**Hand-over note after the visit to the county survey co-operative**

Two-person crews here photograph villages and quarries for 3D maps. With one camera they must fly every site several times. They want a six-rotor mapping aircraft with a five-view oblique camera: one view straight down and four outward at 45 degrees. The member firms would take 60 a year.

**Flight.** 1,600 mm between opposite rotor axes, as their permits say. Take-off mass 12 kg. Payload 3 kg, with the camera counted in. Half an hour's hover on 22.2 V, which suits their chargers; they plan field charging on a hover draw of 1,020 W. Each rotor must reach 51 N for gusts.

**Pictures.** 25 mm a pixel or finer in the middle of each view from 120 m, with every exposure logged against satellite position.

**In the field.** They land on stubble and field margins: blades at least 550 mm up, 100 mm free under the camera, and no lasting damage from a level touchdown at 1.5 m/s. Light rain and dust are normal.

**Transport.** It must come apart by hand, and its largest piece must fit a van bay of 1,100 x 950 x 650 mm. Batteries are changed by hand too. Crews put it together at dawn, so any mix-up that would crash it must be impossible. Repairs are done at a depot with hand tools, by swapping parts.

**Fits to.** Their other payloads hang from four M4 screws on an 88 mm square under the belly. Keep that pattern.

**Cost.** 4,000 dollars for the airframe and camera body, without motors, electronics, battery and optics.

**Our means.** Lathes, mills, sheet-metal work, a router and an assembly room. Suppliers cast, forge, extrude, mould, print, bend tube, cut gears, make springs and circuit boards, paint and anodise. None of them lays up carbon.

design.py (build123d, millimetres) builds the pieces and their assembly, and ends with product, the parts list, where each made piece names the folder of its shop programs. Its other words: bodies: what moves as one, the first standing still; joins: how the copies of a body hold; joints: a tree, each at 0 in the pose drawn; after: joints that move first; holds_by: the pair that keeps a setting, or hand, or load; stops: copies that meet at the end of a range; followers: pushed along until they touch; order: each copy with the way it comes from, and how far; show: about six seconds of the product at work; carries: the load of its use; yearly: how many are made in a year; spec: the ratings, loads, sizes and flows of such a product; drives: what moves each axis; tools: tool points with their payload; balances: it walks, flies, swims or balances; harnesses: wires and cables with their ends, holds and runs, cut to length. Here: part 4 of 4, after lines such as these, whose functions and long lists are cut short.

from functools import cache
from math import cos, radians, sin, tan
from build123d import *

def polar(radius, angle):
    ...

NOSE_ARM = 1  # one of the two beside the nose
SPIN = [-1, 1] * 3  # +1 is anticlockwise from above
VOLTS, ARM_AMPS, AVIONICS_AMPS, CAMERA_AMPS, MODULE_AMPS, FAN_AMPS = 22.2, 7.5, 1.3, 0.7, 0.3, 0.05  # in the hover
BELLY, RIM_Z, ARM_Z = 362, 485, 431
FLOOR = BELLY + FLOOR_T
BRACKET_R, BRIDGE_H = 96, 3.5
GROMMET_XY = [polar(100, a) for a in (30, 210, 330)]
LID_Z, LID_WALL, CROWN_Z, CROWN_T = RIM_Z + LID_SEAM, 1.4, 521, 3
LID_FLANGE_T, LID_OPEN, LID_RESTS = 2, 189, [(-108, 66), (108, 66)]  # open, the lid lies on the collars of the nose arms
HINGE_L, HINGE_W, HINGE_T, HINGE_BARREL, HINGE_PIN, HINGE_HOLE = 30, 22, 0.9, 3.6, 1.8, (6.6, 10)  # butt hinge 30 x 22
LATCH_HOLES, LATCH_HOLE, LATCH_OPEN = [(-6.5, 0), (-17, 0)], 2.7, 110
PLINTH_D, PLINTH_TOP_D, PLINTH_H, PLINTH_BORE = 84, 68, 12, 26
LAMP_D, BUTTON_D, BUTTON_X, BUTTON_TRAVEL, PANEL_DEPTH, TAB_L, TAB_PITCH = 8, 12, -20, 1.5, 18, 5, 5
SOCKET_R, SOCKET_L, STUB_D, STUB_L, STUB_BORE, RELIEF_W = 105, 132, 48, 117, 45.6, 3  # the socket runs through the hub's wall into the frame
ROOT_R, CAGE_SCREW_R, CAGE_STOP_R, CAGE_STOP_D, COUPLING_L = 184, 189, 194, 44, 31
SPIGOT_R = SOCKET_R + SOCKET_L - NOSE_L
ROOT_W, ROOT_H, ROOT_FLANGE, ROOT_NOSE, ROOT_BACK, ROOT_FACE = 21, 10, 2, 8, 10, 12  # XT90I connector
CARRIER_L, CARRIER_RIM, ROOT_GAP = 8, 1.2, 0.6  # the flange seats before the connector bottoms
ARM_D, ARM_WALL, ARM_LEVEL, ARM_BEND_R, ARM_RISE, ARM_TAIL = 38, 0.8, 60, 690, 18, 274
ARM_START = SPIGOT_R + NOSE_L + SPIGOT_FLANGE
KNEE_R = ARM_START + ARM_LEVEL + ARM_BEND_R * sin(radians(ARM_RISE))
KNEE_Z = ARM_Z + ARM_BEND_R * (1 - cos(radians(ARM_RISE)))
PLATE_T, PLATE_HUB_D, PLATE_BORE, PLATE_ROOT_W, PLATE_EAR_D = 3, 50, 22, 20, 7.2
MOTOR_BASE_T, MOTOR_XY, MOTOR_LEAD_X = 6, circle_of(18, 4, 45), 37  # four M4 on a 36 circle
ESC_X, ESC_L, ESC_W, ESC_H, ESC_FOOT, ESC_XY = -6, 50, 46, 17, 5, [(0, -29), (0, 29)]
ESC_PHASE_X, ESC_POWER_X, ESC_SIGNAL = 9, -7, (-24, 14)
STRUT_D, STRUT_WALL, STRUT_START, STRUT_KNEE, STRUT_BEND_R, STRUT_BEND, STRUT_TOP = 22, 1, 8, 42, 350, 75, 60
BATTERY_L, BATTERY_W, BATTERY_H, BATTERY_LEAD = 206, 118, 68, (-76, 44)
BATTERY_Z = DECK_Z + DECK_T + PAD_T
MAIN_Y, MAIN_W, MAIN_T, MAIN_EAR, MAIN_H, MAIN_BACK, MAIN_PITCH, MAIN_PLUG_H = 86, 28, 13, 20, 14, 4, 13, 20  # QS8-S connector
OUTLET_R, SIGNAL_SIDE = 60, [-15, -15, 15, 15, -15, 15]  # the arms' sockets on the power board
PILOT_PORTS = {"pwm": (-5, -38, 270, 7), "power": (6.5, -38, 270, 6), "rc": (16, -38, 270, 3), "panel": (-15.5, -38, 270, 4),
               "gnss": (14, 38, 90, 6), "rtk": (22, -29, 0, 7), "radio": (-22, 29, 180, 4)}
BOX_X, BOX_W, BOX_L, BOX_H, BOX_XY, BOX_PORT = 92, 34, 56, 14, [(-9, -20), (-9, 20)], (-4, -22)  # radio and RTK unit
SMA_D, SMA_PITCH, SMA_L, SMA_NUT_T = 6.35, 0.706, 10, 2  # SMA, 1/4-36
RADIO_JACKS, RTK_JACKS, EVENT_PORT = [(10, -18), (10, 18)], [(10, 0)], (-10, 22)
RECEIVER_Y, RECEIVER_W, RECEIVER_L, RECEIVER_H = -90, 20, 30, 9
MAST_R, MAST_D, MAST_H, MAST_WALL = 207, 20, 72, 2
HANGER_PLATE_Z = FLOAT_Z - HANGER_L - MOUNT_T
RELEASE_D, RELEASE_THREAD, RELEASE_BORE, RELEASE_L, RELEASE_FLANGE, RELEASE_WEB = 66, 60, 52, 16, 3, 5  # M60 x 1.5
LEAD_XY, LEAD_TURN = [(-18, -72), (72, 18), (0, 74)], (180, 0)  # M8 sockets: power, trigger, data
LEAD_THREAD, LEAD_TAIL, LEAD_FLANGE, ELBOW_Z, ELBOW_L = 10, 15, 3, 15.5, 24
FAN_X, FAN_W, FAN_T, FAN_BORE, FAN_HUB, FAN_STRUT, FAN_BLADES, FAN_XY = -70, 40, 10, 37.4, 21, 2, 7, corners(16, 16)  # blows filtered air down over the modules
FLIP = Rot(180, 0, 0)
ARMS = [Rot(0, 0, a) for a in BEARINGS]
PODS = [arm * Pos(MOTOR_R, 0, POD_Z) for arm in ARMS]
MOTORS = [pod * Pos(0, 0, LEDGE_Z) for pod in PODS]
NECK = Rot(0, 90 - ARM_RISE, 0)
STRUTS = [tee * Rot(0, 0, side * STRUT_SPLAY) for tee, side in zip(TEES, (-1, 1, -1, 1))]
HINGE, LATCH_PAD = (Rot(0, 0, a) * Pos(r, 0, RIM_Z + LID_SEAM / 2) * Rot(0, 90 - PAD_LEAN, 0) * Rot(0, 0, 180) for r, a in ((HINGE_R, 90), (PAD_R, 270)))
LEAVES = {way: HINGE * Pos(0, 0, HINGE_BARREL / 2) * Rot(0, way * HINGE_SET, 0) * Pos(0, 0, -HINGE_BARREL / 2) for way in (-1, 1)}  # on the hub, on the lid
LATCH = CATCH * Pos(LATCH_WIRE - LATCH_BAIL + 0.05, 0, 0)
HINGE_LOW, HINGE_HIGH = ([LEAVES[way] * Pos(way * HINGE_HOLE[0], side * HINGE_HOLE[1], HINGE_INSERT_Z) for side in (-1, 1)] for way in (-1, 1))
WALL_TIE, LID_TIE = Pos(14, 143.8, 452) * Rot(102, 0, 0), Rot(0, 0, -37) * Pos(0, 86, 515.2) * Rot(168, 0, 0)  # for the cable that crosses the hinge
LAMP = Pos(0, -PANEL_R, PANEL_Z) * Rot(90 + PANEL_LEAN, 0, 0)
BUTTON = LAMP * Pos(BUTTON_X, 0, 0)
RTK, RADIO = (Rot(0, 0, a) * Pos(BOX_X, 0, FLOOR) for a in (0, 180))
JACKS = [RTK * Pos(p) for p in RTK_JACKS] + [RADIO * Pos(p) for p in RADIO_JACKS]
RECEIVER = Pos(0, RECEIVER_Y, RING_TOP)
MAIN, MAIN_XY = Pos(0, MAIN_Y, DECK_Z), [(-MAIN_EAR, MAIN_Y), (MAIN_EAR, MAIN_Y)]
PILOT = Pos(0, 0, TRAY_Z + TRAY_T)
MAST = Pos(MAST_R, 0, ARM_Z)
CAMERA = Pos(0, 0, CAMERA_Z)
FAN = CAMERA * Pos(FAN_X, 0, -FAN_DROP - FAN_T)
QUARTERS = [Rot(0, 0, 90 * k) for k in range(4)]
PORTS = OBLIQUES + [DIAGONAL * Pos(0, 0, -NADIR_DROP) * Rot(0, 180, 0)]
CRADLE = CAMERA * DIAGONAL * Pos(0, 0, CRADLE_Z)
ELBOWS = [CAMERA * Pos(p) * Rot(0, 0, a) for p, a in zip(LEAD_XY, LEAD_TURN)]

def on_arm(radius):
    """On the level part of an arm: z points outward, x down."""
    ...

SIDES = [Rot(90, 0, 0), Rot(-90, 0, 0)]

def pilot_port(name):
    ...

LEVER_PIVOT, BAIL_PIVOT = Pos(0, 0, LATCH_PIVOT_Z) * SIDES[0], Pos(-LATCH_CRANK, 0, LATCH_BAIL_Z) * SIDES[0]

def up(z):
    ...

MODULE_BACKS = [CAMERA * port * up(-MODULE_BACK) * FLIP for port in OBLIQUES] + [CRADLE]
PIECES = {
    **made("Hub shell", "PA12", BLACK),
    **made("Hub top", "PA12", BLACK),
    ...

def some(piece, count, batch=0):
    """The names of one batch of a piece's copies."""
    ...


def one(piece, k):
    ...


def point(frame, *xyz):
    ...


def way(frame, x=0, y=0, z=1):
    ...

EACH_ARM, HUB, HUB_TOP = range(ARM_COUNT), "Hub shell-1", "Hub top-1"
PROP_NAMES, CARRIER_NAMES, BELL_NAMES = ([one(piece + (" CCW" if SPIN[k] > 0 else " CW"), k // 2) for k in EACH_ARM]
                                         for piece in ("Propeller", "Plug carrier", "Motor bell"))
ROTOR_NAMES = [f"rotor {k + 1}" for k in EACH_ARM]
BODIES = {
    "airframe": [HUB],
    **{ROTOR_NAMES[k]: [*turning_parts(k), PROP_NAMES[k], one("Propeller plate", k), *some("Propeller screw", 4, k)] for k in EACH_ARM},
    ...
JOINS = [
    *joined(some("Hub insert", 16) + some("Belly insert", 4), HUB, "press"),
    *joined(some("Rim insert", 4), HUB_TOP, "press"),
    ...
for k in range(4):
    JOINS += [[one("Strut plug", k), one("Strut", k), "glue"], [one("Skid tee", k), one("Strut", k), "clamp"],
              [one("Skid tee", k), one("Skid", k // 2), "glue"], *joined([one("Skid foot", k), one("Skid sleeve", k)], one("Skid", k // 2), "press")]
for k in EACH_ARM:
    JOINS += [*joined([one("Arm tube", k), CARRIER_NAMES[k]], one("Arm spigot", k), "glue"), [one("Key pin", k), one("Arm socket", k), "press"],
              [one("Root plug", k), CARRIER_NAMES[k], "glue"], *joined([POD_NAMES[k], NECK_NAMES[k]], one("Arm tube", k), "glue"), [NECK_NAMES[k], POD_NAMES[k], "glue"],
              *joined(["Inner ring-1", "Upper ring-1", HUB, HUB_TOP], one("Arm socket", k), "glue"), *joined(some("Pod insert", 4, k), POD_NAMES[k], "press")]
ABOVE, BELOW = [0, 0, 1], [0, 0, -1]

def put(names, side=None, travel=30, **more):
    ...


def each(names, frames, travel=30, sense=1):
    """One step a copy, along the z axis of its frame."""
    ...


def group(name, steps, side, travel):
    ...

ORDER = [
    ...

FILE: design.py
    *group("camera", [
        put("Camera cradle-1"), put(some("Clinch nut", 4) + some("Clinch standoff", 4), BELOW),
        *each(some("Camera module", 5), PORTS), *[put(some("Module screw", 4, k), way(port, z=-1), 15) for k, port in enumerate(PORTS)],
        *each(some("Oblique lens", 4) + ["Nadir lens-1"], PORTS), put("Camera board-1", ABOVE, 50), put(some("Board screw", 4), ABOVE),
        *group("camera top", [
            put("Camera cover-1"), put(some("Lead socket", 3), ABOVE), put(some("Lead socket nut", 3), BELOW),
            put(some("Fan insert", 4) + ["Fan filter-1"], BELOW), put(["Fan frame-1", "Fan rotor-1"], BELOW), put(some("Fan screw", 4), BELOW),
            put(some("Camera post", 4), ABOVE), put(some("Lower post screw", 4), BELOW), put("Release ring-1", ABOVE),
            # The pin is pressed outward from the cup: its grooved half grips the wall, its plain half is the key
            *group("release", [put("Release spigot-1"), put("Release pin-1", path=[[10, 0, 0], [0, 0, 30]])], ABOVE, 30),
            put(some("Upper post screw", 4), ABOVE)], ABOVE, 40),
        put(some("Cradle screw", 4), ABOVE),
        *group("housing", [put("Camera housing-1"), put(some("Housing insert", 4), ABOVE),
                           *[step for k, port in enumerate(PORTS)
                             for step in group(f"hood {k + 1}", [put(one("Lens hood", k)), put(one("Window", k), way(port, z=-1))], way(port), 30)]], BELOW, 110),
        put(some("Housing screw", 4), ABOVE)], BELOW, 30),
    *[put([one("Lead plug", k), one("Lead plug ring", k)], ABOVE, 15) for k in range(2)], put("Socket cap-1", ABOVE, 15),

    put("Battery-1", ABOVE, 80), put(some("Battery strap", 2), in_place="threaded"), put("Battery plug-1", ABOVE, 70), put("Lid gasket-1", ABOVE), put(some("Lid bumper", 2), ABOVE),
    *group("lid", [put("Lid-1"), put(some("Rim insert", 2, 2), way(LEAVES[1])), put(some("Rim insert", 2, 3), way(LATCH)),
                   put("Antenna plinth-1", ABOVE), put("Puck gasket-1", ABOVE), put("GNSS puck-1", ABOVE), put(some("Puck screw", 3), BELOW, 50),
                   put("Catch plate-1", way(LATCH)), put(some("Latch screw", 2, 1), way(LATCH))], ABOVE, 40),
    put(["Hinge fixed leaf-1", "Hinge moving leaf-1"], way(HINGE)), *each(some("Hinge screw", 4), HINGE_LOW + HINGE_HIGH),
    put(["Latch base-1", "Latch lever-1", "Latch bail-1"], path=[way(LATCH, 2, 0, 0), way(LATCH, z=20)]), put(some("Latch screw", 2), way(LATCH)),
    put(PROP_NAMES, ABOVE), put(some("Propeller plate", 6), ABOVE), put(some("Propeller screw", 24), ABOVE),
]


# Wiring
# Rails: VBAT, 22.2 V from the battery, 46 A in the hover and 180 A for seconds, through the anti-spark plug (the isolator) to the power board.
#        Only the pack's protection board guards it; as on other such aircraft, the motors' supply has no fuse.
#        +5V, 1.3 A from a converter behind a 1 A fuse on the power board, to the flight controller, which feeds receiver, radio, RTK unit, GNSS puck and lamp.
#        VCAM, 22.2 V and 0.7 A behind a 2 A fuse, to the camera board, which feeds the fan and makes +8V, 1.5 A, for the five modules.
# Geotags: trigger and exposure pulse pass through the RTK unit's camera port, which logs each exposure in satellite time and gives the controller its PPS.
# Motors: each has a 60 A sensorless controller in its pod, so no encoder and no brake; "Hub feed" and "Arm" bring it power and throttle.
# Stop: the arming button, or the transmitter's kill switch, takes the throttle pulses away, and every controller stops without them.
def socket(copy, by, frame, **more):
    """The wires leave along the frame's z; their row lies along its x."""
    return {"on": copy, "by": by, "at": point(frame), "out": way(frame), "row": way(frame, 1, 0, 0), **more}


def pilot_socket(name):
    return socket("Flight controller-1", f"JST GH {PILOT_PORTS[name][3]}", PILOT * pilot_port(name), keyed="by its length")


def on_board(board, number, **more):
    return {"board": board + " board-1", "ref": f"J{number}", **more}


def dab(copy, frame):
    """Silicone glue holds the wires, which run along the frame's z."""
    return {"by": "glue", "on": copy, "at": point(frame), "along": way(frame)}


def dressed(*via):
    """A sleeved run, bent by hand to stand off the inner ring's edge."""
    return {"via": list(via), "cover": "sleeve", "dressed": True}


def bridge_tie(copy, frame):
    return {"tie": copy, "at": point(frame, 0, 0, BRIDGE_H + 1.3), "along": way(frame, 0, 1, 0)}


def root_pins(copy, frame, facing=Pos()):
    """Each contact lies at the same place in socket and plug."""
    pins = {"+": (5.5, 0), "-": (-5.5, 0), "S": (0, 2), "G": (0, -2)}
    return socket(copy, "solder", frame * facing, pins={pin: point(frame, *at) for pin, at in pins.items()})


def fine_wires(nets, amps, pins):
    """The nets in the order of end b's pins; end a has the same order, or the pins given by net."""
    colours, supplies = iter(["white", "yellow", "green", "blue", "orange", "violet"]), {"GND": "black", "+5V": "red", "+8V": "red", "VCAM": "red"}
    return [[net, f"a.{pins[net] if pins else k}", f"b.{k}", *(["AWG26 " + supplies[net], amps] if net in supplies else ["AWG28 " + next(colours), 0.01])]
            for k, net in enumerate(nets, 1)]


def jumper(name, after, a, b, via, nets, amps=0.3, pins=None, **more):
    return {"name": name, "after": after, "ends": {"a": a, "b": b}, "runs": [{"via": ["a", *via, "b"], "cover": "twisted"}], "wires": fine_wires(nets, amps, pins), **more}


def arm_wires(k):
    return [["VBAT", "root.+", "power.2", "AWG14 silicone red", 20], ["GND", "root.-", "power.1", "AWG14 silicone black", 20],
            [f"PWM{k + 1}", "root.S", "signal.1", "AWG26 white", 0.01], ["GND", "root.G", "signal.2", "AWG26 black", 0.01]]

def arm_harnesses(k):
    arm, pod, esc, drive = ARMS[k], PODS[k], one("Speed controller", k), one("ESC screw", 2 * k)
    under = MOTORS[k] * up(-PLATE_T - ESC_H)
    down, side = FLIP * QUARTERS[1], SIGNAL_SIDE[k]
    phases = (1, 2, 3) if SPIN[k] > 0 else (1, 3, 2)  # two crossed leads turn a motor the other way
    return [
        {"name": f"Motor leads {k + 1}", "after": drive,
         "ends": {"motor": socket(one("Motor base", k), "lead", MOTORS[k] * Pos(MOTOR_LEAD_X, 0) * down, pitch=4),
                  "esc": socket(esc, "MR60", under * Pos(ESC_PHASE_X, 0) * down)},
         "runs": [["motor", 82, point(pod, MOTOR_LEAD_X, 0, 0), point(pod, 23, 0, -15), "esc"]],
         "wires": [[f"{phase}{k + 1}", f"motor.{pin}", f"esc.{phases[pin - 1]}", "AWG14 silicone black", 20] for pin, phase in enumerate("UVW", 1)]},
        {"name": f"Arm {k + 1}", "after": one("Root plug", k),
         "ends": {"root": root_pins(one("Root plug", k), arm * on_arm(SPIGOT_R - CARRIER_RIM + ROOT_BACK)),
                  "power": socket(esc, "XT60", under * Pos(ESC_POWER_X, 0) * down, after=drive),
                  "signal": socket(esc, "JST GH 2", under * Pos(ESC_SIGNAL) * FLIP, after=drive)},
         "holds": {"tip": dab(one("Arm tube", k), pod * NECK * Pos(14, 0, -66))},
         "runs": [{"via": ["root", 565, point(arm, ARM_START + ARM_LEVEL, 0, ARM_Z), point(arm, 410, 0, ARM_Z + 2), point(arm, KNEE_R, 0, KNEE_Z - 10), "tip"], "cover": "braid"},
                  {"via": ["tip", 65, point(pod, -22, 0, -17), "power"], "cover": "sleeve"}, ["tip", 70, point(pod, -32, 10, -14), "signal"]],
         "wires": arm_wires(k)},
        {"name": f"Hub feed {k + 1}", "after": one("Root socket", k),
         "ends": {"root": root_pins(one("Root socket", k), arm * on_arm(ROOT_R - ROOT_BACK), FLIP),
                  "power": on_board("Power", 2 + k, after="Standoff-1"), "signal": on_board("Power", 8 + k, after="Standoff-1")},
         "holds": {"mouth": {**dab(one("Arm socket", k), arm * on_arm(SOCKET_R + 10) * Pos(polar(18.5, 25))), "after": "Standoff-1"}},
         "runs": [["root", 70, "mouth"], ["mouth", 70, point(arm, OUTLET_R + 15, 0, 416), "power"], ["mouth", 90, point(arm, OUTLET_R + 10, side, 411), "signal"]],
         "wires": arm_wires(k)},
    ]


def battery_wires(start, end):
    return [["BATT", start + ".1", end + ".1", "AWG8 silicone red", 46], ["GND", start + ".2", end + ".2", "AWG8 silicone black", 46]]


def in_grommet(k, shift):
    return dab(one("Grommet", k), Pos(*GROMMET_XY[k], FLOOR) * Pos(0, shift) * FLIP)


def strut_tie(k, angle):
    frame = STRUTS[k] * Pos(-STRUT_BEND_R, 0, STRUT_KNEE) * Rot(0, -angle, 0) * Pos(STRUT_BEND_R - STRUT_D / 2 - 1, 0, 0)
    return {"tie": one("Strut", k), "at": point(frame), "along": way(frame, z=-1)}


def whip(name, side, grommet, inside, ties, via, tip):
    return {"name": name, "after": "Receiver-1",
            "ends": {"radio": socket("Receiver-1", "U.FL", RECEIVER_TOP * Pos(11 * side, 6) * QUARTERS[1], exit=[side, 0, 0], keyed="either aerial suits either jack"), "tip": {"by": "open", "at": tip, "out": ABOVE}},
            "holds": {"floor": in_grommet(grommet, -2.9), **ties},
            "runs": [dressed("radio", inside, [40 * side, -70, 414], [58 * side, -42, 402], [76 * side, -46, 390], "floor"), ["floor", 118, [115 * side, -80, 338], *via, "tip"]],
            "cables": [{"kind": "coax", "d": 1.4, "from": "radio", "to": "tip"}]}


def camera_lead(k):
    return socket(one("Lead socket", k), "M8 4", ELBOWS[k] * Pos(ELBOW_L, 0, ELBOW_Z) * Rot(0, 90, 0), drawn=one("Lead plug", k), after=one("Lead plug", k),
                  keyed="by a coloured ring")


def pigtail(k):
    return socket(one("Lead socket", k), "solder", CAMERA * Pos(*LEAD_XY[k], -LEAD_TAIL) * FLIP, pitch=1.2)


RECEIVER_TOP = RECEIVER * up(RECEIVER_H)
M8_PINS = {"VCAM": "1", "VBUS": "1", "TRIGGER": "2", "DM": "2", "GND": "3", "EVENT": "4", "DP": "4"}  # M8, A-coded; a lead in the wrong socket does no harm
SERIAL = ["+5V", "TX>RX", "RX>TX", "GND"]
HARNESSES = [
    *[harness for k in EACH_ARM for harness in arm_harnesses(k)],
    {"name": "Battery lead", "after": "Battery plug-1",
     "ends": {"pack": socket("Battery-1", "lead", Pos(BATTERY_LEAD[0], BATTERY_W / 2, BATTERY_Z + BATTERY_LEAD[1]) * SIDES[1] * QUARTERS[2], pitch=8),
              "plug": socket("Battery plug-1", "solder", MAIN * up(MAIN_H + MAIN_PLUG_H), pitch=MAIN_PITCH)},
     "runs": [["pack", 120, [-62, 86, 480], [-26, MAIN_Y, 488], "plug"]], "wires": battery_wires("pack", "plug")},
    {"name": "Main feed", "after": "Battery socket-1",
     "ends": {"socket": socket("Battery socket-1", "solder", MAIN * up(-MAIN_BACK) * FLIP, pitch=MAIN_PITCH), "board": on_board("Power", 1, out=ABOVE)},
     "runs": [["socket", 55, "board"]], "wires": battery_wires("socket", "board")},

    jumper("Throttles", "Tray screw-1", pilot_socket("pwm"), on_board("Power", 14), [44, [-6, -56, 404]], [f"PWM{k + 1}" for k in EACH_ARM] + ["GND"], 0.05),
    jumper("Avionics supply", "Tray screw-1", pilot_socket("power"), on_board("Power", 15), [44, [7, -56, 404]], ["+5V", "+5V", "CURRENT", "VOLTAGE", "GND", "GND"], AVIONICS_AMPS / 2),
    jumper("Receiver lead", "Tray screw-1", pilot_socket("rc"), socket("Receiver-1", "JST GH 3", RECEIVER_TOP), [75, [14, -62, 416], [8, -78, 424], [3, -86, 434]], ["+5V", "SBUS", "GND"], 0.1),
    jumper("RTK lead", "Tray screw-1", pilot_socket("rtk"), socket("RTK unit-1", "JST GH 7", RTK * Pos(*BOX_PORT, BOX_H)), [75, [62, -27, 398]],
           ["+5V", "TX>RX", "RX>TX", "PPS", "TRIGGER", "EVENT", "GND"], 0.2),
    jumper("Radio lead", "Tray screw-1", pilot_socket("radio"), socket("Telemetry radio-1", "JST GH 4", RADIO * Pos(*BOX_PORT, BOX_H)), [75, [-62, 27, 398]], SERIAL, 0.4),
    jumper("GNSS lead", "Tray screw-1", pilot_socket("gnss"), socket("GNSS puck-1", "JST GH 6", up(CROWN_Z + PLINTH_H) * FLIP, after="Hinge screw-1"),
           [140, [27, 84, 416], [14, 128, 412], "wall", 190, [24, 116, 474], [48, 104, 464], [66, 94, 486], "lid", 105, [8, 10, 513]], ["+5V", "TX>RX", "RX>TX", "SCL", "SDA", "GND"], 0.1,
           holds={"wall": bridge_tie(HUB_TOP, WALL_TIE), "lid": {**bridge_tie("Lid-1", LID_TIE), "after": "Hinge screw-1"}}),
    {"name": "Panel", "after": "Lamp nut-1",
     "ends": {"pilot": {**pilot_socket("panel"), "after": "Tray screw-1"}, "lamp": socket("Status lamp-1", "lead", LAMP * up(-PANEL_DEPTH) * FLIP, pitch=2.5),
              "button": socket("Arming switch-1", "solder", BUTTON * up(-PANEL_DEPTH - TAB_L) * FLIP, pitch=TAB_PITCH)},
     "holds": {"fork": {"at": [-6, -95, 401], "along": [0, -1, 0]}},
     "runs": [{"via": ["pilot", 60, "fork"], "cover": "twisted"},
              dressed("fork", 38, [-2, -119, 399], "lamp"), dressed("fork", 36, [-19, -119, 399], "button")],
     "wires": [["LAMP", "pilot.1", "lamp.1", "AWG28 red", 0.02], ["GND", "pilot.2", "lamp.2", "AWG28 black", 0.02],
               ["ARM", "pilot.3", "button.1", "AWG28 white", 0.01], ["GND", "pilot.4", "button.2", "AWG28 black", 0.01]]},

    {"name": "Survey aerial", "after": "Stub aerial-1",
     "ends": {"mast": socket("Antenna jack-1", "lead", MAST * up(MAST_H - MAST_WALL - 8) * FLIP), "rtk": socket("RTK unit-1", "SMA", JACKS[0] * up(-SMA_L) * FLIP)},
     "runs": [["mast", 330, [MAST_R, 12, 476], [MAST_R, 36, 440], [205, 34, 350], [165, 20, 300], [110, 2, 312], "rtk"]],
     "cables": [{"kind": "coax RG178", "d": 1.8, "from": "mast", "to": "rtk"}]},
    whip("Right whip", 1, 2, 120, {"tie": strut_tie(0, 66)}, ["tie", 150, [186, -108, 300]], [188, -108, 205]),
    whip("Left whip", -1, 1, 120, {"upper": strut_tie(3, 64), "lower": strut_tie(3, 42)}, ["upper", 132, strut_tie(3, 53)["at"], "lower", 80], [-298, -118, 200]),

    {"name": "Camera supply", "after": "Tray screw-1", "ends": {"board": on_board("Power", 16, fitted_in_place=True), "plug": camera_lead(0)},
     "holds": {"floor": in_grommet(1, 1.8)}, "runs": [["board", 75, [-68, -38, 399], "floor", 150, [-92, -66, 290], [-72, -72, 256], "plug"]],
     "cables": [{"kind": "2x0.25 cable", "d": 3.4, "from": "board", "to": "plug",
                 "cores": [["VCAM", "1", M8_PINS["VCAM"], "brown", CAMERA_AMPS], ["GND", "2", M8_PINS["GND"], "blue", CAMERA_AMPS]]}]},
    {"name": "Camera trigger", "after": "Radio screw-1", "ends": {"rtk": socket("RTK unit-1", "JST GH 3", RTK * Pos(*EVENT_PORT, BOX_H)), "plug": camera_lead(1)},
     "holds": {"floor": in_grommet(0, -2.2)}, "runs": [["rtk", 70, [84, 35, 400], "floor", 148, [120, 32, 300], [118, 20, 262], "plug"]],
     "cables": [{"kind": "3x0.08 cable", "d": 2.8, "from": "rtk", "to": "plug",
                 "cores": [[net, pin, M8_PINS[net], colour, 0.01] for net, pin, colour in (("TRIGGER", "1", "white"), ("EVENT", "2", "black"), ("GND", "3", "blue"))]}]},
    *[jumper(f"Module {k + 1}", "Board screw-1", on_board("Camera", 4 + k), socket(one("Camera module", k), "JST GH 6", back * QUARTERS[1], keyed="by a label"), via,
             ["+8V", "FIRE", f"DONE{k + 1}", f"DM{k + 1}", f"DP{k + 1}", "GND"], MODULE_AMPS)
      for k, (back, via) in enumerate(zip(MODULE_BACKS, [[42, point(CRADLE * turn, 42, 0, 31)] for turn in QUARTERS] + [[50, point(CRADLE, 7, 0, 30)]]))],
    jumper("Supply tail", "Cradle screw-1", pigtail(0), on_board("Camera", 1), [65, [-17, -60, 212], [-14, -42, 222]], ["VCAM", "GND"], CAMERA_AMPS, M8_PINS),
    jumper("Trigger tail", "Cradle screw-1", pigtail(1), on_board("Camera", 2), [65, [60, 17, 212], [42, 14, 218]], ["TRIGGER", "EVENT", "GND"], 0.01, M8_PINS),
    jumper("USB tail", "Cradle screw-1", pigtail(2), on_board("Camera", 3), [70, [-4, 62, 212], [-11, 42, 218]], ["VBUS", "DM", "DP", "GND"], 0.01, M8_PINS),
    jumper("Fan lead", "Cradle screw-1", socket("Fan frame-1", "lead", FAN * Pos(FAN_W / 2, 0, 1) * Rot(0, 90, 0) * QUARTERS[1], pitch=1.2), on_board("Camera", 9),
           [50, [-36, 6, 220]], ["VCAM", "GND"], FAN_AMPS),
]

product = {
    "name": "Mapping hexacopter 1600 with five-lens oblique camera",
    "yearly": 60,
    "pieces": PIECES,
    "bodies": BODIES,
    "joins": JOINS,
    "joints": [
        *[{"name": name, "type": "hinge", "on": "airframe", "moves": name, "at": point(motor), "axis": ABOVE} for name, motor in zip(ROTOR_NAMES, MOTORS)],
        {"name": "latch", "type": "hinge", "on": "airframe", "moves": "lever", "at": point(LATCH * LEVER_PIVOT), "axis": way(LATCH, 0, 1, 0),
         "range": [0, LATCH_OPEN], "holds_by": "hand"},  # shut, the bumpers' push keeps it past dead centre
        {"name": "bail", "type": "hinge", "on": "lever", "moves": "bail", "at": point(LATCH * BAIL_PIVOT), "axis": way(LATCH, 0, -1, 0), "range": [0, 90]},
        {"name": "lid", "type": "hinge", "on": "airframe", "moves": "lid", "at": point(HINGE, 0, 0, HINGE_BARREL / 2), "axis": way(HINGE, 0, -1, 0),
         "range": [0, LID_OPEN], "after": {"latch": LATCH_OPEN}, "holds_by": "hand"},
        {"name": "arming", "type": "slide", "on": "airframe", "moves": "button", "at": point(BUTTON), "axis": way(BUTTON, z=-1), "range": [0, BUTTON_TRAVEL]},
        {"name": "fan", "type": "hinge", "on": "airframe", "moves": "fan", "at": point(FAN), "axis": ABOVE},
    ],
    "followers": [{"joint": "bail", "between": ["Latch bail-1", "Catch plate-1", *some("Latch screw", 2, 1), "Lid-1", HUB_TOP], "toward": -1}],
    "stops": [{"joint": "lid", "at": LID_OPEN, "between": ["Lid-1", one("Arm collar", NOSE_ARM)]}],
    # 170 KV gives 0.056 N m an ampere: 20 A without end, 30 A at 3000 rpm
    "drives": [{"joint": ROTOR_NAMES[k], "by": [one("Motor stator", k), BELL_NAMES[k]], "rated": 1.1, "peak": 1.68, "speed": 18000} for k in EACH_ARM],
    "tools": [{"on": "Release socket-1", "at": [0, 0, HANGER_PLATE_Z - RELEASE_L], "payload_kg": 3}],  # the camera counts toward it
    "balances": True,  # it flies
    "carries": [{"on": ["Release socket-1"], "newtons": 30}],
    "order": ORDER,
    "harnesses": HARNESSES,
    "show": [
        {"move": {"arming": BUTTON_TRAVEL}, "seconds": 0.3},
        {"move": {"arming": 0}, "light": True, "seconds": 0.3},
        {"move": {name: 360 * spin for name, spin in zip(ROTOR_NAMES, SPIN)}, "seconds": 1.4},
        {"move": {name: 3600 * spin for name, spin in zip(ROTOR_NAMES + ["fan"], SPIN + [1])}, "seconds": 4, "steady": True},
    ],
    "spec": {"grams": 12000, "volts": 22.2, "watts": 1020, "run_hours": 0.5,
             "loads": [{"on": "Motor plate-1", "newtons": 51, "way": ABOVE, "at": point(MOTORS[0])}]},  # one rotor's full thrust
}
